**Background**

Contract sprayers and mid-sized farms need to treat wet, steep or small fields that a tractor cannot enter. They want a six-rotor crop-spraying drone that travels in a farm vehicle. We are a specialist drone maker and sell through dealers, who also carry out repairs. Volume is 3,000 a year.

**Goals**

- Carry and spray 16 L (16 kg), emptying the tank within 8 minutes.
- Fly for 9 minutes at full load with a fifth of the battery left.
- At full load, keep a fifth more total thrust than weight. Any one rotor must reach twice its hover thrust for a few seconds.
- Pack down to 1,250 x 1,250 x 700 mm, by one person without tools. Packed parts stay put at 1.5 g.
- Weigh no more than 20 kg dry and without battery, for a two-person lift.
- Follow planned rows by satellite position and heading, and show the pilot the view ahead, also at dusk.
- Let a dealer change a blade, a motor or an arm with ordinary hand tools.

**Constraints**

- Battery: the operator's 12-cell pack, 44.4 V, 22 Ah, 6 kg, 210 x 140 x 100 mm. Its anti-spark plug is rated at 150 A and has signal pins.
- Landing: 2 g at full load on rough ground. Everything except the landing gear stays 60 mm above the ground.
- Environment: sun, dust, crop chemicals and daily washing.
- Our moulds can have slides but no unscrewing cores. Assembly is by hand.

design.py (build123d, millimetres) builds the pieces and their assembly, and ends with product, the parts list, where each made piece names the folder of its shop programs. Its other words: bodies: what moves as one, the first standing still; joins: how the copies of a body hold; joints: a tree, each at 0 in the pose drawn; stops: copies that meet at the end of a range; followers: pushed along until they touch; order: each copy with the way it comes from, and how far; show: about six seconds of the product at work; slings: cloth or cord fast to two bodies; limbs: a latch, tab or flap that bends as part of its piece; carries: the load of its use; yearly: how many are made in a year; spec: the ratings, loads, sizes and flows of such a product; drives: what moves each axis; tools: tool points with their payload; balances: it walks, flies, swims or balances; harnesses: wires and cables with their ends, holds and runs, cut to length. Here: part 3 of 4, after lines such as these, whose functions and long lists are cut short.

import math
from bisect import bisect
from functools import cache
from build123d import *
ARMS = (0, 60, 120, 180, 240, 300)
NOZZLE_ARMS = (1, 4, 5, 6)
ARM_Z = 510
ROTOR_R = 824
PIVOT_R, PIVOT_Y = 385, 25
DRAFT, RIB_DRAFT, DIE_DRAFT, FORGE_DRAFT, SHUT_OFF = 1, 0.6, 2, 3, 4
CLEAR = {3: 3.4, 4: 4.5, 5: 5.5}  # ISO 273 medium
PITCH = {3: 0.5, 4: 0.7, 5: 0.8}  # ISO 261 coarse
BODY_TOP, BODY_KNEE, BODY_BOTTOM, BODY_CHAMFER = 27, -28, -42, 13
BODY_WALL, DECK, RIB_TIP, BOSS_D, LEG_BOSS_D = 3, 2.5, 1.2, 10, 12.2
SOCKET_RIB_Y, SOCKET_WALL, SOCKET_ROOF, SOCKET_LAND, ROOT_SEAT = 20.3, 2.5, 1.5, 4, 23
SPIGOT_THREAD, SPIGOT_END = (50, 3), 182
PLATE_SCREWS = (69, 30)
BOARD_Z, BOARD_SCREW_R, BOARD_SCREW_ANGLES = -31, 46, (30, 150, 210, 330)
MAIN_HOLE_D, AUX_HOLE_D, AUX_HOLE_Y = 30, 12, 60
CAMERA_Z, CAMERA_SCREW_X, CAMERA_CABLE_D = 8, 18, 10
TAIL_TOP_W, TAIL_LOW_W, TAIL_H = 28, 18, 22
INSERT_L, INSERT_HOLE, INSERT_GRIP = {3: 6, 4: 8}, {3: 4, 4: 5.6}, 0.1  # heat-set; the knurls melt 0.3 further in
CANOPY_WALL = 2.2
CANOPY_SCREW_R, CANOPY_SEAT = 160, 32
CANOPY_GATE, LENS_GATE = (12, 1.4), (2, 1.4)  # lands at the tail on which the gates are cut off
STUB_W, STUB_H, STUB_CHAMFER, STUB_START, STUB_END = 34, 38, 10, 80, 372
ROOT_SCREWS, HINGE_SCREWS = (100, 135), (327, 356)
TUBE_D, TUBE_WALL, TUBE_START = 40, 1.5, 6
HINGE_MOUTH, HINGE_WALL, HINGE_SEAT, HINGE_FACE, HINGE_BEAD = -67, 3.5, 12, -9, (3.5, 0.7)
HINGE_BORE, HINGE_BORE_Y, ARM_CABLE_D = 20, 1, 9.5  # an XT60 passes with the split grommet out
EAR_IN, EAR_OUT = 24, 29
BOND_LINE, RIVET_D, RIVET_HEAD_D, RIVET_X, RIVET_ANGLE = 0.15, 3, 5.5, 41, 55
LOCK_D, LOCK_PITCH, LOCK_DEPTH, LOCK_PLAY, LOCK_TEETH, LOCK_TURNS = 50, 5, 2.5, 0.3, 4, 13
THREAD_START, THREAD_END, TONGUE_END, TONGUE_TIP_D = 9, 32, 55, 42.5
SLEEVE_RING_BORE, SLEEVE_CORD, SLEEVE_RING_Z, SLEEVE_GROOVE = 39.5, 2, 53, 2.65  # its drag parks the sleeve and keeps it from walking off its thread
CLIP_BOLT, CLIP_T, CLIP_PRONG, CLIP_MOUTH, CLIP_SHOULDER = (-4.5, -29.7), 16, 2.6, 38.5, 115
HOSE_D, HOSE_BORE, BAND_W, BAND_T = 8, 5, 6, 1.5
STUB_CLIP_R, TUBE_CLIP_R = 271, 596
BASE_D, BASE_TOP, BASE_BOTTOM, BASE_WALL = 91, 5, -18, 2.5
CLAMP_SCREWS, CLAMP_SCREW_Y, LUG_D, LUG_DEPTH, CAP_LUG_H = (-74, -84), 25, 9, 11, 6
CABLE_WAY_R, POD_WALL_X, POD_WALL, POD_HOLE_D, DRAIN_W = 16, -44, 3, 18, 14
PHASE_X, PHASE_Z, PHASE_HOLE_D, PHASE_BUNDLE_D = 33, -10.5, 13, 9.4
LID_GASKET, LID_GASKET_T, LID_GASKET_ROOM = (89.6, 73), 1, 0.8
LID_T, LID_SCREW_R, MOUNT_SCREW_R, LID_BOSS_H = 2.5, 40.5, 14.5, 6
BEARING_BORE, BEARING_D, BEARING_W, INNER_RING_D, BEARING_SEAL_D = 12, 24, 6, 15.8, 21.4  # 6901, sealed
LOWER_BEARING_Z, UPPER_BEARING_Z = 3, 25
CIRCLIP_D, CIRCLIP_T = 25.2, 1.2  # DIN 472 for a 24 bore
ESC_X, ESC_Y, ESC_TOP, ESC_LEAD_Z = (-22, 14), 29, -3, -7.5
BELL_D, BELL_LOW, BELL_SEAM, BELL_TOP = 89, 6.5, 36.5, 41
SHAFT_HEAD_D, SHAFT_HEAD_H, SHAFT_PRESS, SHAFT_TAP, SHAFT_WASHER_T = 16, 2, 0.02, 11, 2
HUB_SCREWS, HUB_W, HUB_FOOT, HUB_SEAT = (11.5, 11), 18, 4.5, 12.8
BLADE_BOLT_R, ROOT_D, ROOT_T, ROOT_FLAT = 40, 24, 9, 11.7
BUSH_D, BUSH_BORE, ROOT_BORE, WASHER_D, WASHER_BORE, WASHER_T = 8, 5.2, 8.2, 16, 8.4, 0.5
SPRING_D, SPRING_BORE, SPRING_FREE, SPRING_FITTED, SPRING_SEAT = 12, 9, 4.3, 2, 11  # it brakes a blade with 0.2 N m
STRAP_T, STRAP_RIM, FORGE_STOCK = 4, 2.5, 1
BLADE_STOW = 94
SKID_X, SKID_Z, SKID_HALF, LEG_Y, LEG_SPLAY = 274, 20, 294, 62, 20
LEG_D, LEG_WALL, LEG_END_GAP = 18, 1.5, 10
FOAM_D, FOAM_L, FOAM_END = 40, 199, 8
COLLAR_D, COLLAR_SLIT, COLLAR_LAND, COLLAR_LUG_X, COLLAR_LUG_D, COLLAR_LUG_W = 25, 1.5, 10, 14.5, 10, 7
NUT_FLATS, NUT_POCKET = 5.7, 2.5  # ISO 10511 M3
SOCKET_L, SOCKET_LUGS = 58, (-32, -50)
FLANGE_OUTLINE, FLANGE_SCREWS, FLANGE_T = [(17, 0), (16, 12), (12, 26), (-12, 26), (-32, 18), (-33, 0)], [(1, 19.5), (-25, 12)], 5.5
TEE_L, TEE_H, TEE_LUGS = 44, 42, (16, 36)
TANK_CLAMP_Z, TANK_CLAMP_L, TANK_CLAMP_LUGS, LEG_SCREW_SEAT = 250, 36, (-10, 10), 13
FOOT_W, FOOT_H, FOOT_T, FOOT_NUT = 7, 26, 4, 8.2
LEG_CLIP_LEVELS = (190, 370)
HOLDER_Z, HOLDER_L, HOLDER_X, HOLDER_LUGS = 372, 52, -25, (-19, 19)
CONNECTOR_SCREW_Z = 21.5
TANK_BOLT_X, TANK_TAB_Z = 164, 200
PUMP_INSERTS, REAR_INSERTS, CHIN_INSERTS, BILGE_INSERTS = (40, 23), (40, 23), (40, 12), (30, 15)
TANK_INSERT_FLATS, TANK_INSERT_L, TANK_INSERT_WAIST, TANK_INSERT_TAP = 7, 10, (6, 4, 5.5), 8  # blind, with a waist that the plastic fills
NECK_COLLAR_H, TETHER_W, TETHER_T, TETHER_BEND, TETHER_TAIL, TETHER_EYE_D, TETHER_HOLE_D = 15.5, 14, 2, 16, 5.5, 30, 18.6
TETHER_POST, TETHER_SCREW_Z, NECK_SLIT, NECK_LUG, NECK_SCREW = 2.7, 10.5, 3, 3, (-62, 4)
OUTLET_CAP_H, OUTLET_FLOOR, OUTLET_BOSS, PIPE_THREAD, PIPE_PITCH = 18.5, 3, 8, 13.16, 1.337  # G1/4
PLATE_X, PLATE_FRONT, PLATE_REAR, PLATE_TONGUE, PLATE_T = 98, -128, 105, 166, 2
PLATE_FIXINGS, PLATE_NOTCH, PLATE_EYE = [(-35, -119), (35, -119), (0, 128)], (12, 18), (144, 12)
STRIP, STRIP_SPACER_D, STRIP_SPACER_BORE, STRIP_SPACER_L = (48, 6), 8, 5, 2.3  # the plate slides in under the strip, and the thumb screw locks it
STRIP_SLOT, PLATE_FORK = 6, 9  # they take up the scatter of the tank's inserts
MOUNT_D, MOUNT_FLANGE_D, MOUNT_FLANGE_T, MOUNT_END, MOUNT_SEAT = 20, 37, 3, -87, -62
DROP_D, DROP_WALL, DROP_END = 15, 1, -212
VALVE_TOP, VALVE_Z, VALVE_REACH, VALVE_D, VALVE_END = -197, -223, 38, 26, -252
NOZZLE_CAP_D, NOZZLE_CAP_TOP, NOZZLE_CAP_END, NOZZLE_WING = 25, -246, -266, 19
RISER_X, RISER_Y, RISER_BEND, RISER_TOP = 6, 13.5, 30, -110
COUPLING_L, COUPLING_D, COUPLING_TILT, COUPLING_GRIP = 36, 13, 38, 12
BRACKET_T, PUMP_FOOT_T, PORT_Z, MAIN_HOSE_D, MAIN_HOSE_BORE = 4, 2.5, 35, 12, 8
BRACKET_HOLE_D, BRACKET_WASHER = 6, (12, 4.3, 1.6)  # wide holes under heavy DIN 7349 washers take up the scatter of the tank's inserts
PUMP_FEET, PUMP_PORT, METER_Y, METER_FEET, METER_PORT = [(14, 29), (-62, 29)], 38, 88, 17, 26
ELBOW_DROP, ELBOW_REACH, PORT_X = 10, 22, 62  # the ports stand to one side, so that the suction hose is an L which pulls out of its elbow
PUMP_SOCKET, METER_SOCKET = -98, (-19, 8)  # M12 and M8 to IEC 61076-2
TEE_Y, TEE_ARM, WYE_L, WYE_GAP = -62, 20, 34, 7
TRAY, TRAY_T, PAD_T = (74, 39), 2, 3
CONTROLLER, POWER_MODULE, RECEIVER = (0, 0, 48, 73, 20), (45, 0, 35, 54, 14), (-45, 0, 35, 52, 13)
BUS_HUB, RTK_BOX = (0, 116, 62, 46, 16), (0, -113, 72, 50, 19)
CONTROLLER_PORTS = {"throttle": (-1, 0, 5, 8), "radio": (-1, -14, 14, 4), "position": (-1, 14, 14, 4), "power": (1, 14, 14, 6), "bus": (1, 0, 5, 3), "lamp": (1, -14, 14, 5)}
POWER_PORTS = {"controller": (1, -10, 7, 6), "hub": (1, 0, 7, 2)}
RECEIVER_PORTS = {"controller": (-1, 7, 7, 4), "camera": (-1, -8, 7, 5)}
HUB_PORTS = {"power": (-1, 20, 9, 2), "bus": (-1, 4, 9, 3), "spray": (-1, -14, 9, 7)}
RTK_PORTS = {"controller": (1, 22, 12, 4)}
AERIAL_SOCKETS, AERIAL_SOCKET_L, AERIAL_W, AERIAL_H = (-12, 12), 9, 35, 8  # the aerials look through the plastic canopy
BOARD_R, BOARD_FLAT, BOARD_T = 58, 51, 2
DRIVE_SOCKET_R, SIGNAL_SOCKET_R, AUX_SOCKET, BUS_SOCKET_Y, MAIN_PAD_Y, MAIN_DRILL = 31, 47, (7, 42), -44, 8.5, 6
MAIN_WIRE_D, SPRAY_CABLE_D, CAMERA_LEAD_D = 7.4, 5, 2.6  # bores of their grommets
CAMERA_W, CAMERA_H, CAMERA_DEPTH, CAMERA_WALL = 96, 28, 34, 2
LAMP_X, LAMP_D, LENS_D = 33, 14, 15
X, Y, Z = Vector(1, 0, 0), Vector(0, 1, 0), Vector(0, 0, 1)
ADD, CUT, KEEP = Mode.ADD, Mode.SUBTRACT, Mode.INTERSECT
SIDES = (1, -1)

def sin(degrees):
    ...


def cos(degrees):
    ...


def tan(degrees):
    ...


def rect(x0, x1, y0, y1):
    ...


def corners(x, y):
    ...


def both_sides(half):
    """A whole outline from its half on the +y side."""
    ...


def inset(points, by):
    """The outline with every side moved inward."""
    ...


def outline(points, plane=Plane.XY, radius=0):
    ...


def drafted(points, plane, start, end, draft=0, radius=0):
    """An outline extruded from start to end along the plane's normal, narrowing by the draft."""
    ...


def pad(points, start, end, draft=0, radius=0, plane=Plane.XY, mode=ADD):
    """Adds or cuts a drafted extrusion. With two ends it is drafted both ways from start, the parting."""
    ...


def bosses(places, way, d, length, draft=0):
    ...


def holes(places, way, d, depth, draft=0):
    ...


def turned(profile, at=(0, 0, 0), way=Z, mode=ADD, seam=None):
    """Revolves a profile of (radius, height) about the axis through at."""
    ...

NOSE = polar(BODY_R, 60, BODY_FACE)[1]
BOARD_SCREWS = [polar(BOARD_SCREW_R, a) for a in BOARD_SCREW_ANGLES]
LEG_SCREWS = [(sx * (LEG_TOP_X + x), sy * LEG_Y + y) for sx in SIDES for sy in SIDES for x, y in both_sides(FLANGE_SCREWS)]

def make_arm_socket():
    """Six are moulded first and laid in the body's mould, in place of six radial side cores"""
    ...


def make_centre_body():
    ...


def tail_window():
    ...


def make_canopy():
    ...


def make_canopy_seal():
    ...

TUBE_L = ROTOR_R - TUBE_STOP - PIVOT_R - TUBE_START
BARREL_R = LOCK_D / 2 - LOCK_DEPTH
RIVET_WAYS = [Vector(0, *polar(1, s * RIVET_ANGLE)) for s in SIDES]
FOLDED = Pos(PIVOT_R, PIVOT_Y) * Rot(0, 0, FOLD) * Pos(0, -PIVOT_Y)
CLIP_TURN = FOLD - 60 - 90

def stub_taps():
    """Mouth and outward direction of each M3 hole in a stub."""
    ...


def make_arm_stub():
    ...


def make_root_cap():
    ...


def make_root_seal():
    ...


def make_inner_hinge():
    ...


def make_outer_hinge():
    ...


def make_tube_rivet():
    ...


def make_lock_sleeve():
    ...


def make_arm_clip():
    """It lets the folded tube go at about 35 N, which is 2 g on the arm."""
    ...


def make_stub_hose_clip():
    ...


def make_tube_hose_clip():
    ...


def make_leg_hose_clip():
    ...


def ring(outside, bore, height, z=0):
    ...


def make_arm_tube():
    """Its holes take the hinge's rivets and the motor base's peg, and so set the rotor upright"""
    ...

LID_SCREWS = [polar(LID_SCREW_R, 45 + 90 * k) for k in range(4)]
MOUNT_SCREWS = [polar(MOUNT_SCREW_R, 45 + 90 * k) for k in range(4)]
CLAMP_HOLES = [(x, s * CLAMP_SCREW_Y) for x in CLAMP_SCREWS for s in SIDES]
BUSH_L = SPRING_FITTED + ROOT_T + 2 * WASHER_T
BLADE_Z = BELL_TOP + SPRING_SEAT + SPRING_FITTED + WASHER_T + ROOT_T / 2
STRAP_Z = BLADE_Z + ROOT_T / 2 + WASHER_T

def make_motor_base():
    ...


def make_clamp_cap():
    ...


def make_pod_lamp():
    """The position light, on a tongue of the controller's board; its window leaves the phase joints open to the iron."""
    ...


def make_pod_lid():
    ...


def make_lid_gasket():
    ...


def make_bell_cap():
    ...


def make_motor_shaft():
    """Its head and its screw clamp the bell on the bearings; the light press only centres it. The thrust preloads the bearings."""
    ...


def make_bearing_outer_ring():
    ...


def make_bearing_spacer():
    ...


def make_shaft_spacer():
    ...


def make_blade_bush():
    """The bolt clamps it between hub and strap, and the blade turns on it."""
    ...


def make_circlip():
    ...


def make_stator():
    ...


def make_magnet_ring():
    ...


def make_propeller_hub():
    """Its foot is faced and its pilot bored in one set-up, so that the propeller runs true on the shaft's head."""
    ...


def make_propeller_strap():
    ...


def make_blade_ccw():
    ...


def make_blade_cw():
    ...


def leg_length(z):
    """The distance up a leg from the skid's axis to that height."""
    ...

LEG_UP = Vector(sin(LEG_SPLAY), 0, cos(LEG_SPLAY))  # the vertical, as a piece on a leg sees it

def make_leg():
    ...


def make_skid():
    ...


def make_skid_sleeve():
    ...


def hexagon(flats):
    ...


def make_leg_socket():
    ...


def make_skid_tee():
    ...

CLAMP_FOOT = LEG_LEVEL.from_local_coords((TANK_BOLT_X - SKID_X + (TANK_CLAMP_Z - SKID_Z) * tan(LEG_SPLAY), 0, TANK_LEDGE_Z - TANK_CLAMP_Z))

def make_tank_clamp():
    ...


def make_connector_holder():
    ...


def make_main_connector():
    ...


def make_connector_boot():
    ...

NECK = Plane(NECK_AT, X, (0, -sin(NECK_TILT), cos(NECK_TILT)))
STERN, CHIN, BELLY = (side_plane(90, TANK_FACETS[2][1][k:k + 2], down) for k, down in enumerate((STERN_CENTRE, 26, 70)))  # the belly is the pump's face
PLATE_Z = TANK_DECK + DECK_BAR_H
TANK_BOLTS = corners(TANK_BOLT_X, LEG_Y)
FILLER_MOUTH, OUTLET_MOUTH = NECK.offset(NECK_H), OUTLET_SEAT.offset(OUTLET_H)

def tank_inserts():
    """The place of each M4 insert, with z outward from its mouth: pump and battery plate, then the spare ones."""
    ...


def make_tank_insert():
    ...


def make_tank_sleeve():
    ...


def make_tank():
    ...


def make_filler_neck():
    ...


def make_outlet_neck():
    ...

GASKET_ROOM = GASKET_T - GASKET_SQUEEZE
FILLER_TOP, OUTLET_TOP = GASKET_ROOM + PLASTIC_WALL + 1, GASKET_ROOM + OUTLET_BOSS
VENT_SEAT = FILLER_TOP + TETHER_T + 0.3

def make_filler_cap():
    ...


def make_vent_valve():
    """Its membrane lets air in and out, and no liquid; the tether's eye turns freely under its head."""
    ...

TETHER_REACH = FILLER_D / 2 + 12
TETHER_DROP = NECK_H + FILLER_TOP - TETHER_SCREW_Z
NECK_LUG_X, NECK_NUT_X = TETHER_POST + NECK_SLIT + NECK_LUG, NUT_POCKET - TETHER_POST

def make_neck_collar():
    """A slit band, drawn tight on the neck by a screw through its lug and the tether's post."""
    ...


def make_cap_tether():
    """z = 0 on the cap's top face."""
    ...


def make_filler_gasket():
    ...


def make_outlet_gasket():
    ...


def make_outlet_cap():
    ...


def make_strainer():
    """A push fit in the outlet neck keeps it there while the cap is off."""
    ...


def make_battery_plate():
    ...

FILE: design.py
def make_strip_spacer():
    return ring(STRIP_SPACER_D, STRIP_SPACER_BORE, STRIP_SPACER_L)


def make_tank_tab():
    with BuildPart() as tab:
        pad(corners(10, 12), 0, PLATE_T, radius=7)
        holes([(0, 0, 0)], Z, CLEAR[5], PLATE_T)
    return tab.part


def make_plate_strip():
    with BuildPart() as strip:
        pad(corners(*STRIP), 0, PLATE_T, radius=3)
        with BuildSketch():
            with Locations(*[(x, 0) for x, y in PLATE_FIXINGS[:2]]):
                SlotOverall(STRIP_SLOT, CLEAR[4])
        extrude(amount=PLATE_T, mode=CUT)
    return strip.part


LID_Z = BASE_BOTTOM - LID_GASKET_ROOM
MOUNT_TOP = LID_Z - LID_T - LID_BOSS_H
COUPLING_WAY = Vector(-cos(COUPLING_TILT), 0, sin(COUPLING_TILT))
RISER_KNEE = Vector(RISER_X - RISER_BEND * (1 - sin(COUPLING_TILT)), RISER_Y, RISER_TOP + RISER_BEND * cos(COUPLING_TILT))
COUPLING_AT = RISER_KNEE + COUPLING_WAY * 8


def make_nozzle_mount():
    """Hard rubber, so that a knock bends the drop tube aside and spares the pod's lid."""
    r, bore, under = MOUNT_D / 2, DROP_D / 2 + 0.05, MOUNT_TOP - MOUNT_FLANGE_T
    with BuildPart() as mount:
        turned([(r / 2 + 0.5, MOUNT_TOP), (MOUNT_FLANGE_D / 2, MOUNT_TOP), (MOUNT_FLANGE_D / 2 - 0.1, under), (r + 1.2, under), (r, MOUNT_END), (bore + 0.5, MOUNT_END),
                (bore + 0.2, MOUNT_END + 0.5), (bore - 0.02, MOUNT_SEAT), (r / 2, MOUNT_SEAT)])
        holes([(*p, MOUNT_TOP) for p in MOUNT_SCREWS], -Z, CLEAR[3], MOUNT_FLANGE_T)
    return mount.part


def make_drop_tube():
    return ring(DROP_D, DROP_D - 2 * DROP_WALL, MOUNT_SEAT - DROP_END, DROP_END)


def make_nozzle_valve():
    inlet = Vector(RISER_X, RISER_Y, VALVE_Z)
    with BuildPart() as valve:
        turned([(DROP_D / 2 + 0.05, VALVE_TOP), (10, VALVE_TOP), (10, DROP_END - 2), (8.5, DROP_END - 3), (8.5, VALVE_Z - 10), (10.5, VALVE_Z - 11), (10.5, VALVE_Z - 15),
                (8, VALVE_Z - 16), (8, VALVE_END), (0, VALVE_END), (0, DROP_END), (DROP_D / 2 + 0.05, DROP_END)])
        turned([(0, 0), (7.5, 0), (7.5, 12), (VALVE_D / 2, 13), (VALVE_D / 2, 27), (10, 28), (9, VALVE_REACH - 2), (7, VALVE_REACH), (0, VALVE_REACH)], (0, 0, VALVE_Z), -X)
        bosses([(0, 0, VALVE_Z)], inlet - Z * VALVE_Z, 9, math.hypot(RISER_X, RISER_Y))
        bosses([inlet - Z * 6], Z, 11, 20)
        holes([inlet + Z * 4], Z, HOSE_D, 12)
        holes([inlet - Z * 3], Z, HOSE_BORE, 8)
        holes([(0, 0, VALVE_Z)], inlet - Z * VALVE_Z, 4, math.hypot(RISER_X, RISER_Y))
        holes([(0, 0, VALVE_END)], Z, 6, VALVE_Z - VALVE_END + 3)
    return valve.part


def make_nozzle_cap():
    r = NOZZLE_CAP_D / 2
    with BuildPart() as cap:
        turned([(0, NOZZLE_CAP_TOP), (r, NOZZLE_CAP_TOP), (r, NOZZLE_CAP_END + 7), (r - 3, NOZZLE_CAP_END), (5, NOZZLE_CAP_END), (4, NOZZLE_CAP_END - 4), (0, NOZZLE_CAP_END - 4)])
        pad([(y, z) for z, y in both_sides([(NOZZLE_CAP_TOP - 2, NOZZLE_WING - 3), (NOZZLE_CAP_END + 2, NOZZLE_WING)])], -1.5, 1.5, radius=2, plane=Plane.YZ)
        holes([(0, 0, VALVE_END)], Z, 16, 10)
        holes([(0, 0, VALVE_END)], -Z, 6, 15)
        holes([(0, 0, VALVE_END)], -Z, 1.5, 20)
    return cap.part


def make_riser_hose():
    start, top = Vector(RISER_X, RISER_Y, VALVE_Z + 4), Vector(RISER_X, RISER_Y, RISER_TOP)
    with BuildPart() as hose:
        with BuildLine() as path:
            Line(start, top)
            TangentArc(top, RISER_KNEE, tangent=Z)
            Line(RISER_KNEE, COUPLING_AT + COUPLING_WAY * COUPLING_GRIP)
        with BuildSketch(Plane(start)):
            Circle(HOSE_D / 2)
            Circle(HOSE_BORE / 2, mode=CUT)
        sweep(path=path.line)
    return hose.part


def make_hose_coupling():
    r, bore = COUPLING_D / 2, HOSE_D / 2
    end = [(HOSE_BORE / 2, COUPLING_GRIP), (bore, COUPLING_GRIP), (bore, 3), (r, 3), (r, COUPLING_GRIP + 1), (r - 1.2, COUPLING_GRIP + 3)]
    with BuildPart() as coupling:
        turned(end + [(u, COUPLING_L - v) for u, v in reversed(end)])
    return coupling.part


def make_release_ring():
    return ring(COUPLING_D, HOSE_D, 3)


def make_pump_bracket():
    edge = [(-110, -37), (24, -37), (24, METER_Y + 10), (-24, METER_Y + 10), (-40, 37), (-110, 37)]
    with BuildPart() as plate:
        with BuildSketch():
            add(outline([(PORT_X + x, y) for x, y in edge], radius=5))
            with Locations(*corners(*PUMP_INSERTS)):
                Circle(BRACKET_HOLE_D / 2, mode=CUT)
            with Locations((PORT_X - 3, 58)):
                RectangleRounded(28, 34, 5, mode=CUT)
            with Locations((18, 0)):
                RectangleRounded(104, 32, 5, mode=CUT)
        extrude(amount=BRACKET_T)
        holes([(*p, 0) for p in BRACKET_TAPS], Z, 3, BRACKET_T)
    return plate.part


BRACKET_TAPS = [(PORT_X + x, y) for x, y in both_sides(PUMP_FEET) + [(s * METER_FEET, METER_Y) for s in SIDES]]
ELBOW = OUTLET_MOUTH.location * Pos(0, 0, OUTLET_TOP) * Rot(0, 0, 90)


def push_in_ports(reach):
    bosses([(0, -reach, PORT_Z)], Y, MAIN_HOSE_D + 6, 2 * reach)
    holes([(0, -reach, PORT_Z)], Y, MAIN_HOSE_BORE, 2 * reach)
    for s in SIDES:
        holes([(0, s * reach, PORT_Z)], -Y * s, MAIN_HOSE_D, COUPLING_GRIP)


def make_pump():
    with BuildPart() as pump:
        pad(rect(-22, 22, PORT_Z - 22, PORT_Z + 22), -24, 20, radius=7, plane=Plane.YZ)
        turned([(0, 24), (24, 24), (24, 84), (21, 88), (0, 88)], (0, 0, PORT_Z), -X)
        for x, y in PUMP_FEET:
            pad(rect(x - 5, x + 5, -y - 5, y + 5), BRACKET_T, BRACKET_T + PUMP_FOOT_T, radius=3)
            pad(rect(x - 4, x + 4, -12, 12), BRACKET_T + PUMP_FOOT_T, PORT_Z - 15)
        bosses([(PUMP_SOCKET, 0, PORT_Z)], X, 12, 12)
        push_in_ports(PUMP_PORT)
        holes([(*p, 0) for p in both_sides(PUMP_FEET)], Z, CLEAR[3], 10)
    return pump.part


def make_flow_meter():
    with BuildPart() as meter:
        pad(corners(METER_FEET + 5, 7), BRACKET_T, BRACKET_T + PUMP_FOOT_T, radius=3)
        pad(corners(11, 15), BRACKET_T + PUMP_FOOT_T, PORT_Z + 13, radius=5)
        bosses([(*METER_SOCKET, PORT_Z)], X, 8, 9)
        push_in_ports(METER_PORT)
        holes([(s * METER_FEET, 0, 0) for s in SIDES], Z, CLEAR[3], 10)
    return meter.part


def make_outlet_elbow():
    """z = 0 on the cap's face, and z down."""
    with BuildPart() as elbow:
        bosses([(0, 0, 1 - OUTLET_BOSS)], Z, PIPE_THREAD, OUTLET_BOSS + ELBOW_DROP)
        pad(hexagon(17), 0, 3)
        bosses([(0, 8, ELBOW_DROP)], -Y, 17, ELBOW_REACH + 8)
        holes([(0, 0, -OUTLET_BOSS)], Z, 7, OUTLET_BOSS + ELBOW_DROP)
        holes([(0, 4, ELBOW_DROP)], -Y, MAIN_HOSE_BORE, ELBOW_REACH + 4)
        holes([(0, -ELBOW_REACH, ELBOW_DROP)], Y, MAIN_HOSE_D, COUPLING_GRIP)
    return elbow.part


def make_suction_hose():
    """From the outlet's elbow to the meter, in the belly's frame."""
    socket, mouth = (BELLY.to_local_coords((ELBOW * Pos(0, depth - ELBOW_REACH, ELBOW_DROP)).position) for depth in (COUPLING_GRIP, 0))
    inlet = Vector(PORT_X, METER_Y + METER_PORT, PORT_Z)
    with BuildPart() as hose:
        with BuildLine() as path:
            Line(socket, mouth)
            Bezier(mouth, mouth + X * 34, inlet + Y * 34, inlet)
            Line(inlet, inlet - Y * COUPLING_GRIP)
        with BuildSketch(Plane(socket, Y, X)):
            Circle(MAIN_HOSE_D / 2)
            Circle(MAIN_HOSE_BORE / 2, mode=CUT)
        sweep(path=path.line)
    return hose.part


def make_meter_hose():
    return ring(MAIN_HOSE_D, MAIN_HOSE_BORE, METER_Y - METER_PORT - PUMP_PORT + 2 * COUPLING_GRIP)


def make_pump_tee():
    with BuildPart() as tee:
        bosses([(-TEE_ARM, 0, 0)], X, 16, 2 * TEE_ARM)
        bosses([(0, 0, 0)], Y, MAIN_HOSE_D, -TEE_Y - PUMP_PORT + COUPLING_GRIP)
        holes([(-TEE_ARM, 0, 0)], X, HOSE_D, 2 * TEE_ARM)
        holes([(0, 0, 0)], Y, 7, 40)
    return tee.part


def make_hose_wye():
    with BuildPart() as wye:
        bosses([(0, 0, -COUPLING_GRIP)], Z, HOSE_D, COUPLING_GRIP)
        pad(corners(6, WYE_GAP + 4), 0, 14, radius=5)
        bosses([(0, s * WYE_GAP, 12) for s in SIDES], Z, COUPLING_D, WYE_L - 12)
        pad(corners(3, WYE_GAP + 3), 4, 10, radius=2.5, mode=CUT)
        holes([(0, s * WYE_GAP, 8) for s in SIDES], Z, HOSE_BORE, WYE_L)
        holes([(0, 0, 6)], -Z, HOSE_BORE, 20)
    return wye.part


def make_controller_plate():
    with BuildPart() as plate:
        pad(corners(*TRAY), 0, TRAY_T, radius=6)
        holes([(*p, 0) for p in corners(*PLATE_SCREWS)], Z, CLEAR[3], TRAY_T)
    return plate.part


def make_damping_pad():
    with BuildPart() as foam:
        pad(corners(CONTROLLER[2] / 2 - 2, CONTROLLER[3] / 2 - 2), 0, PAD_T, radius=3)
    return foam.part


def make_distribution_board():
    with BuildPart() as board:
        with BuildSketch():
            Circle(BOARD_R)
            Rectangle(2 * BOARD_R + 2, 2 * BOARD_FLAT, mode=KEEP)
            with Locations(*BOARD_SCREWS):
                Circle(1.6, mode=CUT)
            with GridLocations(0, 2 * MAIN_PAD_Y, 1, 2):
                Circle(MAIN_DRILL / 2, mode=CUT)
        extrude(amount=BOARD_T)
    return board.part


def make_case(unit, ports, aerials=()):
    x, y, width, length, height = unit
    with BuildPart() as case:
        pad(corners(width / 2, length / 2), 0, height, radius=3)
        chamfer(case.edges().group_by(Axis.Z)[-1], 0.8)
        for side, x, z, pins in ports.values():  # JST GH, 1.25 pitch
            half = (1.25 * pins + 1.6) / 2
            pad(rect(x - half, x + half, side * (length / 2 - 3.2), side * length), z - 2.3, z + 2.3, mode=CUT)
        for y in aerials:  # SMA sockets
            bosses([(-width / 2, y, height / 2)], -X, 6.35, AERIAL_SOCKET_L)
    return case.part


def make_satellite_aerial():
    with BuildPart() as aerial:
        pad(corners(AERIAL_W / 2, AERIAL_W / 2), 0, AERIAL_H / 2, radius=3)
        pad(corners(AERIAL_W / 2 - 5, AERIAL_W / 2 - 5), AERIAL_H / 2, AERIAL_H, radius=3)
    return aerial.part


def make_camera_housing():
    """z = 0 on the nose, and forward; y is up."""
    face = corners(CAMERA_W / 2, CAMERA_H / 2)
    screws = [(s * CAMERA_SCREW_X, 0) for s in SIDES]
    with BuildPart() as housing:
        pad(face, 0, CAMERA_DEPTH, 3 * DRAFT, 12)
        chamfer(housing.edges().group_by(Axis.Z)[-1], 1.2)
        pad([(-24, 0), (24, 0), (24, CAMERA_H / 2 - 1), (20, CAMERA_H / 2 + 3), (-20, CAMERA_H / 2 + 3), (-24, CAMERA_H / 2 - 1)], 0, CAMERA_DEPTH - 4, 3 * DRAFT)
        pad(inset(face, CAMERA_WALL), 0, CAMERA_DEPTH - CAMERA_WALL, 3 * DRAFT, 12 - CAMERA_WALL, mode=CUT)
        pad(rect(-19, 19, 0, CAMERA_H / 2 + 3 - CAMERA_WALL), 0, CAMERA_DEPTH - 4 - CAMERA_WALL, 3 * DRAFT, mode=CUT)
        bosses([(*p, 0) for p in screws], Z, 9, CAMERA_DEPTH - 1, -RIB_DRAFT)
        holes([(*p, 2.5) for p in screws], Z, 6.2, CAMERA_DEPTH, -RIB_DRAFT)
        holes([(*p, 0) for p in screws], Z, CLEAR[3], 3)
        for x, d in ((-LAMP_X, LAMP_D), (0, LENS_D), (LAMP_X, LAMP_D)):
            holes([(x, 0, CAMERA_DEPTH)], -Z, d + 0.2, CAMERA_WALL)
    return housing.part


def make_camera():
    front = CAMERA_DEPTH - CAMERA_WALL
    with BuildPart() as camera:
        pad(corners(LAMP_X + 9, 9.5), front - 6, front, radius=9)
        pad(corners(10, 9.5), front - 16, front - 6)
        turned([(0, front), (LENS_D / 2, front), (LENS_D / 2, front + 8), (LENS_D / 2 - 1.5, front + 8), (LENS_D / 2 - 2.5, front + 6.5), (0, front + 7.5)])
        holes([(s * CAMERA_SCREW_X, 0, 0) for s in SIDES], Z, 11, front)
    return camera.part


def make_camera_lamp():
    with BuildPart() as lamp:
        turned([(0, 0), (LAMP_D / 2, 0), (LAMP_D / 2, CAMERA_WALL + 0.5), (LAMP_D / 2 - 2.5, CAMERA_WALL + 2), (0, CAMERA_WALL + 2.5)])
    return lamp.part

def make_tail_lens():
    """z = 0 on the wall's outside, and rearward; y is up."""
    window = inset(tail_window(), 0.05)
    sill = min(y for _, y in window)
    with BuildPart() as lens:
        pad(window, -BODY_WALL, 0)
        pad(window, 0, 3, 10)
        pad(rect(-LENS_GATE[0] / 2, LENS_GATE[0] / 2, sill, sill + 1), 0, LENS_GATE[1])
        pad(inset(window, 2), -BODY_WALL, 1.2, 3 * DRAFT, mode=CUT)
        add([drafted(rect(x - 0.9, x + 0.9, BODY_TOP - TAIL_H + 3, BODY_TOP - 3), Plane.XY, 3, 3.5, 30) for x in range(-6, 7, 3)])
    return lens.part


def make_status_lamp():
    with BuildPart() as lamp:
        pad(inset(tail_window(), 0.6), -BODY_WALL - 3, -BODY_WALL)
        bosses([(0, BODY_TOP - TAIL_H / 2, -BODY_WALL)], Z, 8, 3, 20)
    return lamp.part


def make_grommet(hole, bore, wall=BODY_WALL, rim=2):
    r = hole / 2
    with BuildPart() as grommet:
        turned([(bore / 2, -1.5), (r + rim, -1.5), (r + rim, 0), (r, 0), (r, wall), (r + 0.6 * rim, wall), (r, wall + 1.5), (bore / 2, wall + 1.5)])
    return grommet.part


def make_main_grommet():
    with BuildPart() as grommet:
        add(make_grommet(MAIN_HOLE_D, 0))
        holes([(0, s * MAIN_PAD_Y, -BODY_WALL) for s in SIDES], Z, MAIN_WIRE_D, 3 * BODY_WALL)
    return grommet.part


def shank(d, length):
    return [(0, -length), (0.38 * d, -length), (d / 2, 0.12 * d - length), (d / 2, 0)]


def cap_screw(d, length):  # ISO 4762
    head, key = {3: (5.5, 2.5), 4: (7, 3), 5: (8.5, 4)}[d]
    with BuildPart() as screw:
        turned([*shank(d, length), (head / 2, 0), (head / 2, 0.9 * d), (0.45 * head, d), (0, d)])
        pad(hexagon(key), 0.45 * d, d, mode=CUT)
    return screw.part


def button_screw(d, length):  # ISO 7380
    with BuildPart() as screw:
        with BuildSketch(Plane.XZ):
            with BuildLine():
                Polyline((0.4 * d, 0.55 * d), (0, 0.55 * d), *shank(d, length), (0.95 * d, 0), (0.95 * d, 0.08 * d))
                RadiusArc((0.95 * d, 0.08 * d), (0.4 * d, 0.55 * d), -d)
            make_face()
        revolve(axis=Axis.Z)
        pad(hexagon({3: 2, 4: 2.5, 5: 3}[d]), 0.2 * d, d, mode=CUT)
    return screw.part


def tapping_screw():  # 2.9 x 9.5, pan head
    with BuildPart() as screw:
        turned([(0, -9.5), (0.3, -9.5), (1.45, -7.2), (1.45, 0), (2.75, 0), (2.75, 1.4), (1.8, 2.4), (0, 2.4)])
        for size in ((1.4, 0.35), (0.35, 1.4)):
            pad(corners(*size), 1.1, 3, mode=CUT)
    return screw.part


def thumb_screw():  # DIN 464 M4 x 8
    with BuildPart() as screw:
        turned([*shank(4, 8), (4, 0), (4, 6), (8, 6), (8, 9), (7.5, 9.5), (0, 9.5)])
    return screw.part


def lock_nut(d):  # ISO 10511
    flats, height, overall = {3: (5.5, 2.4, 4), 4: (7, 3.2, 5), 5: (8, 4.7, 6.2)}[d]
    with BuildPart() as part:
        pad(hexagon(flats), 0, height)
        bosses([(0, 0, height)], Z, 0.94 * flats, overall - height, 18)
        holes([(0, 0, 0)], Z, d, overall)
    return part.part


def insert(d):
    return ring(INSERT_HOLE[d] + INSERT_GRIP, d, INSERT_L[d], -INSERT_L[d])


def facing(at, out):
    """The place of a screw whose head is at that point and looks that way."""
    return Plane(at, z_dir=out).location


ALONG, OVER = Plane.YZ.location, Rot(180, 0, 0)
BODY = Pos(0, 0, ARM_Z)
ROOTS = [BODY * Rot(0, 0, a) for a in ARMS]
HINGES = [root * Pos(PIVOT_R, 0, 0) for root in ROOTS]
CLIPS = [hinge * Pos(*CLIP_BOLT) * Rot(0, 0, CLIP_TURN) for hinge in HINGES]
OUTERS = [root * FOLDED for root in ROOTS]
SLEEVES = [outer * Pos(THREAD_START + LOCK_TURNS * LOCK_PITCH, 0, 0) * ALONG for outer in OUTERS]
PODS = [outer * Pos(ROTOR_R - PIVOT_R, 0, 0) for outer in OUTERS]
DROPS = [PODS[n - 1] for n in NOZZLE_ARMS]
BLADES = [Pos(0, s * BLADE_BOLT_R, BLADE_Z) * Rot(0, 0, s * (90 + BLADE_STOW)) for s in SIDES]
BLADE_SEATS = [pod * Pos(0, s * BLADE_BOLT_R, BELL_TOP + SPRING_SEAT) for pod in PODS for s in SIDES]
LEGS = [Rot(0, 0, turn) * Pos(SKID_X, y, SKID_Z) * Rot(0, -LEG_SPLAY, 0) for turn, y in ((0, -LEG_Y), (180, LEG_Y), (0, LEG_Y), (180, -LEG_Y))]
SOCKETS = [leg * Pos(0, 0, leg_length(ARM_Z + BODY_BOTTOM)) for leg in LEGS]
TANK_CLAMPS = [leg * Pos(0, 0, leg_length(TANK_CLAMP_Z)) for leg in LEGS]
TEES = [leg * Rot(0, 0, 90) for leg in LEGS]
HOLDER = LEGS[3] * Pos(0, 0, leg_length(HOLDER_Z)) * Rot(0, 0, 180)
COLLARS = ([socket * Pos(COLLAR_LUG_X, 0, z) for socket in SOCKETS for z in SOCKET_LUGS] + [clamp * Pos(COLLAR_LUG_X, 0, z) for clamp in TANK_CLAMPS for z in TANK_CLAMP_LUGS]
           + [HOLDER * Pos(COLLAR_LUG_X, 0, z) for z in HOLDER_LUGS] + [tee * Pos(s * COLLAR_LUG_X, 0, z) for tee in TEES for s in SIDES for z in TEE_LUGS])
LEG_CLIPS = [leg * Pos(0, 0, leg_length(z)) for leg in LEGS[:2] for z in LEG_CLIP_LEVELS]
OUTLET, FILLER = OUTLET_MOUTH.location, FILLER_MOUTH.location
SPIGOTS = [root * Pos(SPIGOT_END, 0, 0) * ALONG for root in ROOTS]
BRACKET = BELLY.location
PUMP = BRACKET * Pos(PORT_X, 0, 0)
WYES = [PUMP * Pos(s * TEE_ARM, TEE_Y, PORT_Z) * Rot(0, s * 90, 0) for s in SIDES]
COUPLING = facing(COUPLING_AT, COUPLING_WAY)
CAMERA = BODY * Plane((0, -NOSE, CAMERA_Z), X, -Y).location * Pos(0, -CAMERA_Z, 0) * Rot(-DRAFT, 0, 0) * Pos(0, CAMERA_Z, 0)
TAIL = BODY * Plane((0, NOSE - 0.3, 0), -X, Y).location
TRAY_TOP = BODY_TOP + TRAY_T
AERIALS = [BODY * Pos(x, y, BODY_TOP + height) for x, y, width, length, height in (RTK_BOX, BUS_HUB)]

if __name__ == "__main__":
    stub, root_cap, root_seal, arm_tube = make_arm_stub(), make_root_cap(), make_root_seal(), make_arm_tube()
    inner_hinge, outer_hinge, lock_sleeve, arm_clip = make_inner_hinge(), make_outer_hinge(), make_lock_sleeve(), make_arm_clip()
    motor_base, clamp_cap, pod_lid, bell_cap, motor_shaft = make_motor_base(), make_clamp_cap(), make_pod_lid(), make_bell_cap(), make_motor_shaft()
    stator, magnet_ring, spacer, circlip = make_stator(), make_magnet_ring(), make_bearing_spacer(), make_circlip()
    speed_controller = drafted(rect(*ESC_X, -ESC_Y, ESC_Y), Plane.XY, BASE_BOTTOM, ESC_TOP, radius=4)
    inner_ring, outer_ring = ring(INNER_RING_D, BEARING_BORE, BEARING_W), make_bearing_outer_ring()
    hub, strap, blade_ccw, blade_cw = make_propeller_hub(), make_propeller_strap(), make_blade_ccw(), make_blade_cw()
    leg, skid, skid_sleeve, leg_socket, skid_tee, tank_clamp = make_leg(), make_skid(), make_skid_sleeve(), make_leg_socket(), make_skid_tee(), make_tank_clamp()
    nozzle_mount, drop_tube, nozzle_valve, nozzle_cap = make_nozzle_mount(), make_drop_tube(), make_nozzle_valve(), make_nozzle_cap()
    riser_hose, hose_coupling, release_ring, hose_wye = make_riser_hose(), make_hose_coupling(), make_release_ring(), make_hose_wye()
    stub_clip, tube_clip, leg_clip, camera_lamp = make_stub_hose_clip(), make_tube_hose_clip(), make_leg_hose_clip(), make_camera_lamp()
    m3x6, m3x8, m3x10, m3x16, tapping = button_screw(3, 6), cap_screw(3, 8), cap_screw(3, 10), cap_screw(3, 16), tapping_screw()
    m4x10, m4x12, m4x16, m4x65 = button_screw(4, 10), cap_screw(4, 12), cap_screw(4, 16), cap_screw(4, 65)
    m5x10, m5x25, m5x45, m5x65 = button_screw(5, 10), cap_screw(5, 25), button_screw(5, 45), cap_screw(5, 65)
    nut_m3, nut_m4, nut_m5, insert_m3, insert_m4 = lock_nut(3), lock_nut(4), lock_nut(5), insert(3), insert(4)
    shaft_washer, blade_washer, tank_tab = ring(15, 5.3, SHAFT_WASHER_T), ring(WASHER_D, WASHER_BORE, WASHER_T), make_tank_tab()
    shaft_spacer, blade_bush, lid_gasket, pod_lamp = make_shaft_spacer(), make_blade_bush(), make_lid_gasket(), make_pod_lamp()
    wave_spring, hinge_screw = ring(SPRING_D, SPRING_BORE, SPRING_FITTED), button_screw(3, 8)
    bracket_washer, bracket_screw = ring(*BRACKET_WASHER), button_screw(4, 12)
    arm_grommet = make_grommet(HINGE_BORE, ARM_CABLE_D, PIVOT_R + HINGE_FACE - STUB_END)
    pod_grommet, phase_grommet = make_grommet(POD_HOLE_D, ARM_CABLE_D, POD_WALL, 1), make_grommet(PHASE_HOLE_D, PHASE_BUNDLE_D, BASE_WALL)
    arm_socket, tube_rivet, sleeve_ring = make_arm_socket(), make_tube_rivet(), Torus((SLEEVE_RING_BORE + SLEEVE_CORD) / 2, SLEEVE_CORD / 2)
    tank_insert, tank_sleeve, strip_spacer, aerial = make_tank_insert(), make_tank_sleeve(), make_strip_spacer(), make_satellite_aerial()

    assembly = Compound(children=[
        BODY * make_centre_body(),  # Centre body-1
        *[root * arm_socket for root in ROOTS],  # Arm socket
        BODY * make_canopy(),  # Canopy-1
        BODY * Pos(0, 0, BODY_TOP) * make_canopy_seal(),  # Canopy seal-1
        *[root * Pos(CANOPY_SCREW_R, 0, CANOPY_SEAT) * insert_m3 for root in ROOTS],  # Canopy insert
        *[root * Pos(CANOPY_SCREW_R, 0, CANOPY_SEAT + CANOPY_WALL) * m3x8 for root in ROOTS],  # Canopy screw
        CAMERA * make_camera_housing(),  # Camera housing-1
        CAMERA * make_camera(),  # Camera-1
        *[CAMERA * Pos(s * LAMP_X, 0, CAMERA_DEPTH - CAMERA_WALL) * camera_lamp for s in SIDES],  # Camera lamp
        *[CAMERA * Pos(s * CAMERA_SCREW_X, 0, 2.5) * tapping for s in SIDES],  # Camera screw
        TAIL * make_tail_lens(),  # Tail lens-1
        TAIL * make_status_lamp(),  # Status lamp-1
        BODY * Pos(0, 0, BOARD_Z) * make_distribution_board(),  # Distribution board-1
        *[BODY * Pos(*p, BOARD_Z + BOARD_T) * tapping for p in BOARD_SCREWS],  # Board screw
        BODY * Pos(0, 0, BODY_BOTTOM) * make_main_grommet(),  # Main grommet-1
        BODY * Pos(0, AUX_HOLE_Y, BODY_BOTTOM) * make_grommet(AUX_HOLE_D, SPRAY_CABLE_D),  # Pump grommet-1
        CAMERA * OVER * make_grommet(CAMERA_CABLE_D, CAMERA_LEAD_D),  # Camera grommet-1
        BODY * Pos(0, 0, BODY_TOP) * make_controller_plate(),  # Controller plate-1
        *[BODY * Pos(*p, BODY_TOP) * insert_m3 for p in corners(*PLATE_SCREWS)],  # Plate insert
        *[BODY * Pos(*p, TRAY_TOP) * m3x8 for p in corners(*PLATE_SCREWS)],  # Plate screw
        BODY * Pos(0, 0, TRAY_TOP) * make_damping_pad(),  # Damping pad-1
        BODY * Pos(0, 0, TRAY_TOP + PAD_T) * make_case(CONTROLLER, CONTROLLER_PORTS),  # Flight controller-1
        BODY * Pos(*POWER_MODULE[:2], TRAY_TOP) * make_case(POWER_MODULE, POWER_PORTS),  # Power module-1
        BODY * Pos(*RECEIVER[:2], TRAY_TOP) * make_case(RECEIVER, RECEIVER_PORTS),  # Receiver-1
        BODY * Pos(*BUS_HUB[:2], BODY_TOP) * make_case(BUS_HUB, HUB_PORTS),  # Bus hub-1
        BODY * Pos(*RTK_BOX[:2], BODY_TOP) * make_case(RTK_BOX, RTK_PORTS, AERIAL_SOCKETS),  # RTK box-1
        *[place * aerial for place in AERIALS],  # Satellite aerial

        *[root * stub for root in ROOTS],  # Arm stub
        *[spigot * root_seal for spigot in SPIGOTS],  # Root seal
        *[spigot * root_cap for spigot in SPIGOTS],  # Root cap
        *[root * facing((r, 0, s * ROOT_SEAT), Z * s) * m3x8 for root in ROOTS for r in ROOT_SCREWS for s in SIDES],  # Root screw
        *[hinge * inner_hinge for hinge in HINGES],  # Inner hinge
        *[hinge * facing((HINGE_FACE, HINGE_BORE_Y, 0), -X) * arm_grommet for hinge in HINGES],  # Arm grommet
        *[root * facing(at + out * HINGE_WALL, out) * hinge_screw for root in ROOTS for at, out in stub_taps()[4:]],  # Hinge screw
        *[hinge * Pos(0, PIVOT_Y, EAR_OUT) * m5x65 for hinge in HINGES],  # Pivot bolt
        *[hinge * Pos(0, PIVOT_Y, -EAR_OUT) * OVER * nut_m5 for hinge in HINGES],  # Pivot nut
        *[place * arm_clip for place in CLIPS],  # Arm clip
        *[hinge * Pos(*CLIP_BOLT, EAR_OUT) * m4x65 for hinge in HINGES],  # Clip bolt
        *[hinge * Pos(*CLIP_BOLT, -EAR_OUT) * OVER * nut_m4 for hinge in HINGES],  # Clip nut
        *[outer * outer_hinge for outer in OUTERS],  # Outer hinge
        *[outer * Pos(TUBE_START, 0, 0) * ALONG * arm_tube for outer in OUTERS],  # Arm tube
        *[outer * facing(X * RIVET_X + out * BARREL_R, out) * tube_rivet for outer in OUTERS for out in RIVET_WAYS],  # Tube rivet
        *[place * lock_sleeve for place in SLEEVES],  # Lock sleeve
        *[place * Pos(0, 0, SLEEVE_RING_Z) * sleeve_ring for place in SLEEVES],  # Sleeve ring

        *[pod * motor_base for pod in PODS],  # Motor base
        *[pod * clamp_cap for pod in PODS],  # Clamp cap
        *[pod * Pos(*p, CAP_LUG_H) * m4x16 for pod in PODS for p in CLAMP_HOLES],  # Clamp screw
        *[pod * speed_controller for pod in PODS],  # Speed controller
        *[pod * pod_lamp for pod in PODS],  # Pod lamp
        *[pod * facing((POD_WALL_X + POD_WALL, 0, ESC_LEAD_Z), -X) * pod_grommet for pod in PODS],  # Pod grommet
        *[pod * facing((PHASE_X, 0, BASE_TOP), -Z) * phase_grommet for pod in PODS],  # Phase grommet
        *[pod * Pos(0, 0, LID_Z) * lid_gasket for pod in PODS],  # Lid gasket
        *[pod * Pos(0, 0, LID_Z) * pod_lid for pod in PODS],  # Pod lid
        *[pod * Pos(*p, LID_Z - LID_T) * OVER * m3x8 for pod in PODS for p in LID_SCREWS],  # Lid screw
        *[pod * stator for pod in PODS],  # Stator
        *[pod * Pos(0, 0, z) * outer_ring for pod in PODS for z in (UPPER_BEARING_Z, LOWER_BEARING_Z)],  # Bearing outer ring
        *[pod * Pos(0, 0, z) * inner_ring for pod in PODS for z in (UPPER_BEARING_Z, LOWER_BEARING_Z)],  # Bearing inner ring
        *[pod * Pos(0, 0, LOWER_BEARING_Z + BEARING_W) * spacer for pod in PODS],  # Bearing spacer
        *[pod * Pos(0, 0, LOWER_BEARING_Z + BEARING_W) * shaft_spacer for pod in PODS],  # Shaft spacer
        *[pod * Pos(0, 0, LOWER_BEARING_Z - CIRCLIP_T) * circlip for pod in PODS],  # Circlip
        *[pod * magnet_ring for pod in PODS],  # Magnet ring
        *[pod * bell_cap for pod in PODS],  # Bell cap
        *[pod * motor_shaft for pod in PODS],  # Motor shaft
        *[pod * Pos(0, 0, LOWER_BEARING_Z - SHAFT_WASHER_T) * shaft_washer for pod in PODS],  # Shaft washer
        *[pod * Pos(0, 0, LOWER_BEARING_Z - SHAFT_WASHER_T) * OVER * m5x10 for pod in PODS],  # Shaft screw
        *[pod * Pos(0, 0, BELL_TOP) * hub for pod in PODS],  # Propeller hub
        *[pod * Pos(*p, BELL_TOP + HUB_FOOT) * m3x10 for pod in PODS for p in corners(*HUB_SCREWS)],  # Hub screw
        *[pod * Pos(0, 0, STRAP_Z) * strap for pod in PODS],  # Propeller strap
        *[pod * Pos(0, s * BLADE_BOLT_R, STRAP_Z + STRAP_T) * m5x25 for pod in PODS for s in SIDES],  # Blade bolt
        *[seat * Pos(0, 0, z) * blade_washer for seat in BLADE_SEATS for z in (SPRING_FITTED, BUSH_L - WASHER_T)],  # Blade washer
        *[seat * wave_spring for seat in BLADE_SEATS],  # Wave spring
        *[seat * blade_bush for seat in BLADE_SEATS],  # Blade bush
        *[pod * place * blade_cw for pod in PODS[0::2] for place in BLADES],  # Blade CW
        *[pod * place * blade_ccw for pod in PODS[1::2] for place in BLADES],  # Blade CCW

        *[place * leg_socket for place in SOCKETS],  # Leg socket
        *[BODY * Pos(*p, BODY_BOTTOM) * OVER * insert_m4 for p in LEG_SCREWS],  # Socket insert
        *[BODY * Pos(x, y, BODY_BOTTOM - FLANGE_T + abs(abs(y) - LEG_Y) * tan(RIB_DRAFT)) * OVER * m4x12 for x, y in LEG_SCREWS],  # Socket screw
        *[place * Pos(0, 0, LEG_END_GAP) * leg for place in LEGS],  # Leg
        *[place * facing(-Y * COLLAR_LUG_W, -Y) * m3x16 for place in COLLARS],  # Collar screw
        *[place * Plane(Y * (COLLAR_LUG_W - NUT_POCKET), Z, Y).location * nut_m3 for place in COLLARS],  # Collar nut
        *[place * skid_tee for place in TEES],  # Skid tee
        *[facing((s * SKID_X, 0, SKID_Z), Y) * skid for s in SIDES],  # Skid
        *[facing((s * SKID_X, end * (SKID_HALF - FOAM_L), SKID_Z), Y * end) * skid_sleeve for s in SIDES for end in SIDES],  # Skid sleeve
        HOLDER * make_connector_holder(),  # Connector holder-1
        HOLDER * Pos(HOLDER_X, 0, 0) * make_main_connector(),  # Main connector-1
        HOLDER * Pos(HOLDER_X, 0, 0) * make_connector_boot(),  # Connector boot-1
        *[HOLDER * facing((HOLDER_X, 16, s * CONNECTOR_SCREW_Z), Y) * tapping for s in SIDES],  # Connector screw

        Location() * make_tank(),  # Tank-1
        FILLER * make_filler_neck(),  # Filler neck-1
        OUTLET * make_outlet_neck(),  # Outlet neck-1
        *[place * tank_insert for place in tank_inserts()],  # Tank insert
        *[Pos(*p, TANK_TAB_Z) * tank_sleeve for p in TANK_BOLTS],  # Tank sleeve
        *[place * tank_clamp for place in TANK_CLAMPS],  # Tank clamp
        *[place * facing(X * LEG_SCREW_SEAT, X) * tapping for place in TANK_CLAMPS],  # Leg screw
        *[place * Plane(CLAMP_FOOT + LEG_UP * FOOT_T, Y, LEG_UP).location * nut_m5 for place in TANK_CLAMPS],  # Tank nut
        *[Pos(*p, TANK_TAB_Z - PLATE_T) * tank_tab for p in TANK_BOLTS],  # Tank tab
        *[Pos(*p, TANK_TAB_Z - PLATE_T) * OVER * m5x45 for p in TANK_BOLTS],  # Tank bolt
        NECK.location * make_neck_collar(),  # Neck collar-1
        NECK.location * facing((NECK_LUG_X, *NECK_SCREW), X) * m3x16,  # Neck screw-1
        NECK.location * Plane((NECK_NUT_X, *NECK_SCREW), Y, -X).location * nut_m3,  # Neck nut-1
        FILLER * make_filler_gasket(),  # Filler gasket-1
        FILLER * make_filler_cap(),  # Filler cap-1
        FILLER * Pos(0, 0, VENT_SEAT) * make_vent_valve(),  # Vent valve-1
        FILLER * Pos(0, 0, FILLER_TOP) * make_cap_tether(),  # Cap tether-1
        FILLER * facing((0, -TETHER_REACH - TETHER_T, FILLER_TOP - TETHER_DROP), -Y) * tapping,  # Tether screw-1
        Pos(0, 0, PLATE_Z) * make_battery_plate(),  # Battery plate-1
        *[Pos(*p, PLATE_Z) * strip_spacer for p in PLATE_FIXINGS[:2]],  # Strip spacer
        Pos(0, PLATE_FIXINGS[0][1], PLATE_Z + STRIP_SPACER_L) * make_plate_strip(),  # Plate strip-1
        *[Pos(*p, PLATE_Z + STRIP_SPACER_L + PLATE_T) * m4x10 for p in PLATE_FIXINGS[:2]],  # Strip screw
        Pos(*PLATE_FIXINGS[2], PLATE_Z + PLATE_T) * thumb_screw(),  # Thumb screw-1
        OUTLET * make_outlet_cap(),  # Outlet cap-1
        OUTLET * make_outlet_gasket(),  # Outlet gasket-1
        OUTLET * Pos(0, 0, GASKET_ROOM) * OVER * make_strainer(),  # Strainer-1
        ELBOW * make_outlet_elbow(),  # Outlet elbow-1
        BRACKET * make_pump_bracket(),  # Pump bracket-1
        *[BRACKET * Pos(*p, BRACKET_T) * bracket_washer for p in corners(*PUMP_INSERTS)],  # Bracket washer
        *[BRACKET * Pos(*p, BRACKET_T + BRACKET_WASHER[2]) * bracket_screw for p in corners(*PUMP_INSERTS)],  # Bracket screw
        PUMP * make_pump(),  # Pump-1
        PUMP * Pos(0, METER_Y, 0) * make_flow_meter(),  # Flow meter-1
        BRACKET * make_suction_hose(),  # Suction hose-1
        PUMP * facing((0, PUMP_PORT - COUPLING_GRIP, PORT_Z), Y) * make_meter_hose(),  # Meter hose-1
        *[BRACKET * Pos(*p, BRACKET_T + PUMP_FOOT_T) * m3x6 for p in BRACKET_TAPS],  # Pump screw
        PUMP * Pos(0, TEE_Y, PORT_Z) * make_pump_tee(),  # Pump tee-1
        *[place * hose_wye for place in WYES],  # Hose wye
        *[place * leg_clip for place in LEG_CLIPS],  # Leg hose clip
        *[ROOTS[n - 1] * Pos(STUB_CLIP_R, 0, 0) * ALONG * stub_clip for n in NOZZLE_ARMS],  # Stub hose clip
        *[OUTERS[n - 1] * Pos(TUBE_CLIP_R - PIVOT_R, 0, 0) * ALONG * tube_clip for n in NOZZLE_ARMS],  # Tube hose clip
        *[pod * nozzle_mount for pod in DROPS],  # Nozzle mount
        *[pod * Pos(*p, MOUNT_TOP - MOUNT_FLANGE_T) * OVER * tapping for pod in DROPS for p in MOUNT_SCREWS],  # Mount screw
        *[pod * drop_tube for pod in DROPS],  # Drop tube
        *[pod * nozzle_valve for pod in DROPS],  # Nozzle valve
        *[pod * nozzle_cap for pod in DROPS],  # Nozzle cap
        *[pod * riser_hose for pod in DROPS],  # Riser hose
        *[pod * COUPLING * hose_coupling for pod in DROPS],  # Hose coupling
        *[pod * COUPLING * Pos(0, 0, z) * release_ring for pod in DROPS for z in (0, COUPLING_L - 3)],  # Release ring
    ])


def made(material, finish, *names, **more):
    return {name: {"folder": name.lower().replace(" ", "_"), "material": material, "finish": finish, **more} for name in names}


def standard(size, *names, finish="stainless steel 304"):
    return {name: {"bought": size, "finish": finish} for name in names}


def unit(what, finish, material, grams, **more):
    return {"bought": what, "finish": finish, "material": material, "grams": grams, **more}


def thread(male, d, pitch, start, end):
    return {"male": male, "d": d, "pitch": pitch, "from": list(start), "to": list(end)}


BLACK, WHITE, ANODISED, PAINTED = "#1c1c1e plastic", "#f2f3f5 plastic", "#202124 anodised", "#202124 paint"
MOTOR = "frameless outrunner motor 8120, 100 rpm/V, 44.4 V, 2100 W"
ESC = "potted field-oriented motor controller with position light, 12S 80 A"
INLET = "anti-spark battery connector AS150U with signal pins, mounting flange and boot, 150 A"
PIPE_STUD = thread(True, PIPE_THREAD, PIPE_PITCH, (0, 0, 0), Z * (1 - OUTLET_BOSS))
NOZZLE = "flat-fan spray nozzle 110-015 with anti-drip valve, strainer and bayonet cap"
UNION = "push-in hose union 8 mm"
NOSE_CAMERA = "FPV camera module with two LED lamps, 5 V 3 W"

pieces = {
    **made("PA6-GF30", BLACK, "Centre body", "Arm socket", "Inner hinge", "Lock sleeve", "Arm clip", "Pod lid", "Leg socket", "Skid tee", "Tank clamp", "Connector holder"),
    **made("PA6-GF30", "#2a2a2c plastic", "Blade CW", "Blade CCW"),
    **made("PA6", BLACK, "Root cap"),
    **made("PA6", BLACK, "Stub hose clip", "Tube hose clip", "Leg hose clip", flexible=True),
    **made("ASA", WHITE, "Canopy"),
    **made("ASA", BLACK, "Camera housing"),
    **made("PC", "clear", "Tail lens"),
    **made("HDPE", WHITE, "Tank", "Filler neck", "Outlet neck"),
    **made("PP", BLACK, "Outlet cap", threads=[thread(False, PIPE_THREAD, PIPE_PITCH, Z * (OUTLET_TOP - OUTLET_BOSS), Z * OUTLET_TOP)]),
    **made("PP", BLACK, "Filler cap", threads=[thread(False, PIPE_THREAD, PIPE_PITCH, Z * (VENT_SEAT - OUTLET_BOSS), Z * VENT_SEAT)]),
    **made("PP", BLACK, "Neck collar"),
    **made("rubber EPDM", "black rubber", "Cap tether", "Root seal", "Lid gasket"),  # 40 Shore A
    **made("rubber CR", "black rubber", "Nozzle mount"),  # 85 Shore A
    **made("foam", "black rubber", "Filler gasket", "Outlet gasket"),  # closed-cell EPDM, which a hand can squeeze by a third
    **made("foam", "black rubber", "Skid sleeve", "Canopy seal", "Damping pad"),  # closed-cell
    **made("aluminium 6063-T6", ANODISED, "Arm stub", "Drop tube"),
    **made("aluminium 7075-T6", ANODISED, "Leg", "Skid"),
    **made("aluminium 6061-T6", ANODISED, "Propeller hub", "Propeller strap"),
    **made("aluminium 6061-T6", "aluminium", "Bearing spacer", "Shaft spacer"),
    **made("brass C360", "brass C360", "Blade bush"),
    **made("aluminium 5052-H32", ANODISED, "Battery plate", "Plate strip", "Tank tab", "Controller plate", "Pump bracket"),
    **made("aluminium A380", PAINTED, "Outer hinge", "Motor base", "Clamp cap", "Bell cap"),
    **made("stainless steel 303", "stainless steel 304", "Motor shaft"),
    **made("stainless steel 304", "stainless steel 304", "Tank sleeve", "Strip spacer"),
    **made("FR4", "FR4", "Distribution board"),

    "Arm tube": unit(f"carbon fibre tube {TUBE_D} x {TUBE_D - 2 * TUBE_WALL:g}, 3K twill, cut {TUBE_L} long and drilled", "#262628 plastic", "carbon fibre", 108),
    "Stator": unit(MOTOR, "copper", "electrical steel M270-35A", 380),
    "Magnet ring": unit(MOTOR, PAINTED, "mild steel S235", 190),
    "Speed controller": unit(ESC, BLACK, "aluminium 6061-T6", 83),
    "Pod lamp": unit(ESC, "#34383a plastic", "PC", 2),
    "Circlip": unit("retaining ring DIN 472 24 x 1.2", "stainless steel 304", "stainless spring steel 301", 1.5, flexible=True),
    "Shaft washer": unit("heavy washer DIN 7349 M5", "stainless steel 304", "stainless steel 304", 2.4),
    "Blade washer": unit(f"nylon shim washer, bore {WASHER_BORE}, {WASHER_D} across, {WASHER_T} thick", BLACK, "PA6", 0.1),
    "Wave spring": unit(f"crest-to-crest wave spring, {SPRING_D} across, bore {SPRING_BORE}, free length {SPRING_FREE}, 26 N/mm", "stainless steel 304", "stainless spring steel 301", 0.3),
    "Tube rivet": unit(f"closed-end countersunk blind rivet {RIVET_D} x 8", "blackened steel", "stainless steel 304", 0.5, set=True),
    "Tank insert": unit(f"blind hexagon mould-in insert M4, {TANK_INSERT_FLATS} across flats, {TANK_INSERT_L} long", "nickel", "brass C360", 2.4,
                        threads=[thread(False, 4, PITCH[4], (0, 0, 0), -Z * TANK_INSERT_TAP)]),
    **{name: unit(f"knurled heat-set insert M{d}, {INSERT_L[d]} long, for a {INSERT_HOLE[d]} hole", "brass C360", "brass C360", grams,
                  threads=[thread(False, d, PITCH[d], (0, 0, 0), -Z * INSERT_L[d])])
       for name, d, grams in (("Canopy insert", 3, 0.4), ("Plate insert", 3, 0.4), ("Socket insert", 4, 1))},
    "Thumb screw": unit("knurled thumb screw DIN 464 M4 x 8", "stainless steel 304", "stainless steel 304", 8, threads=[thread(True, 4, PITCH[4], (0, 0, 0), -Z * 8)]),
    "Flight controller": unit("agricultural flight controller with gyros, accelerometers and barometer, 5 V 3 W", ANODISED, "aluminium 6061-T6", 87),
    "Power module": unit("power module, 12S in, fused, with voltage sense, 5 V 3 A and 12 V 2 A out", ANODISED, "aluminium 6061-T6", 45),
    "Receiver": unit("radio and video receiver with two wire aerials, 12 channels, 2.4 GHz, 5 V 1 W", "dark grey plastic", "ABS", 25),
    "Bus hub": unit("CAN bus hub, 12 V", ANODISED, "aluminium 6061-T6", 60),

    "RTK box": unit("RTK satellite receiver for position and heading, with two SMA sockets, 5 V 2 W", ANODISED, "aluminium 6061-T6", 110),
    "Satellite aerial": unit(f"active L1/L2 patch aerial {AERIAL_W} x {AERIAL_W} with coax lead and SMA plug", "dark grey plastic", "ceramic", 22),
    "Camera": unit(NOSE_CAMERA, BLACK, "ABS", 25),
    "Camera lamp": unit(NOSE_CAMERA, "#e6dca0 plastic", "PC", 1),
    "Status lamp": unit("status LED module, 5 V 0.5 W", "white plastic", "PC", 4),
    "Main connector": unit(INLET, "#f0a010 plastic", "PA6", 30),
    "Connector boot": unit(INLET, BLACK, "PA6", 5),
    "Main grommet": unit(f"two-wire grommet for a {MAIN_HOLE_D} mm hole", "black rubber", "rubber EPDM", 4),
    "Arm grommet": unit(f"split grommet for a {HINGE_BORE} mm hole", "black rubber", "rubber EPDM", 2.3),
    "Pod grommet": unit(f"split grommet for an {POD_HOLE_D} mm hole", "black rubber", "rubber EPDM", 1.4),
    "Phase grommet": unit(f"open grommet for a {PHASE_HOLE_D} mm hole", "black rubber", "silicone", 0.6),
    "Pump grommet": unit(f"split grommet for a {AUX_HOLE_D} mm hole", "black rubber", "rubber EPDM", 1),
    "Camera grommet": unit(f"split grommet for a {CAMERA_CABLE_D} mm hole", "black rubber", "rubber EPDM", 0.5),
    "Vent valve": unit("two-way tank breather G1/4, PTFE membrane, with its sealing ring", BLACK, "PP", 3, threads=[PIPE_STUD]),
    "Pump": unit("brushless diaphragm pump with driver, 5 L/min, 44.4 V 60 W", BLACK, "PA6-GF30", 390),
    "Flow meter": unit("pulse flow meter, 0.2 to 6 L/min, 5 to 24 V, push-in 12 mm", "white plastic", "acetal (POM)", 50),
    "Strainer": unit("tank outlet strainer, 100 mesh", "white plastic", "PP", 5),
    "Outlet elbow": unit("swivel push-in elbow G1/4 to 12 mm, with its sealing ring", BLACK, "acetal (POM)", 20, threads=[PIPE_STUD]),
    "Pump tee": unit("push-in stem tee 12 to 2 x 8 mm", BLACK, "acetal (POM)", 12),
    "Hose wye": unit("push-in stem Y 8 mm", BLACK, "acetal (POM)", 11),
    "Hose coupling": unit(UNION, BLACK, "acetal (POM)", 6),
    "Release ring": unit(UNION, "#2430c8 plastic", "acetal (POM)", 0.4),
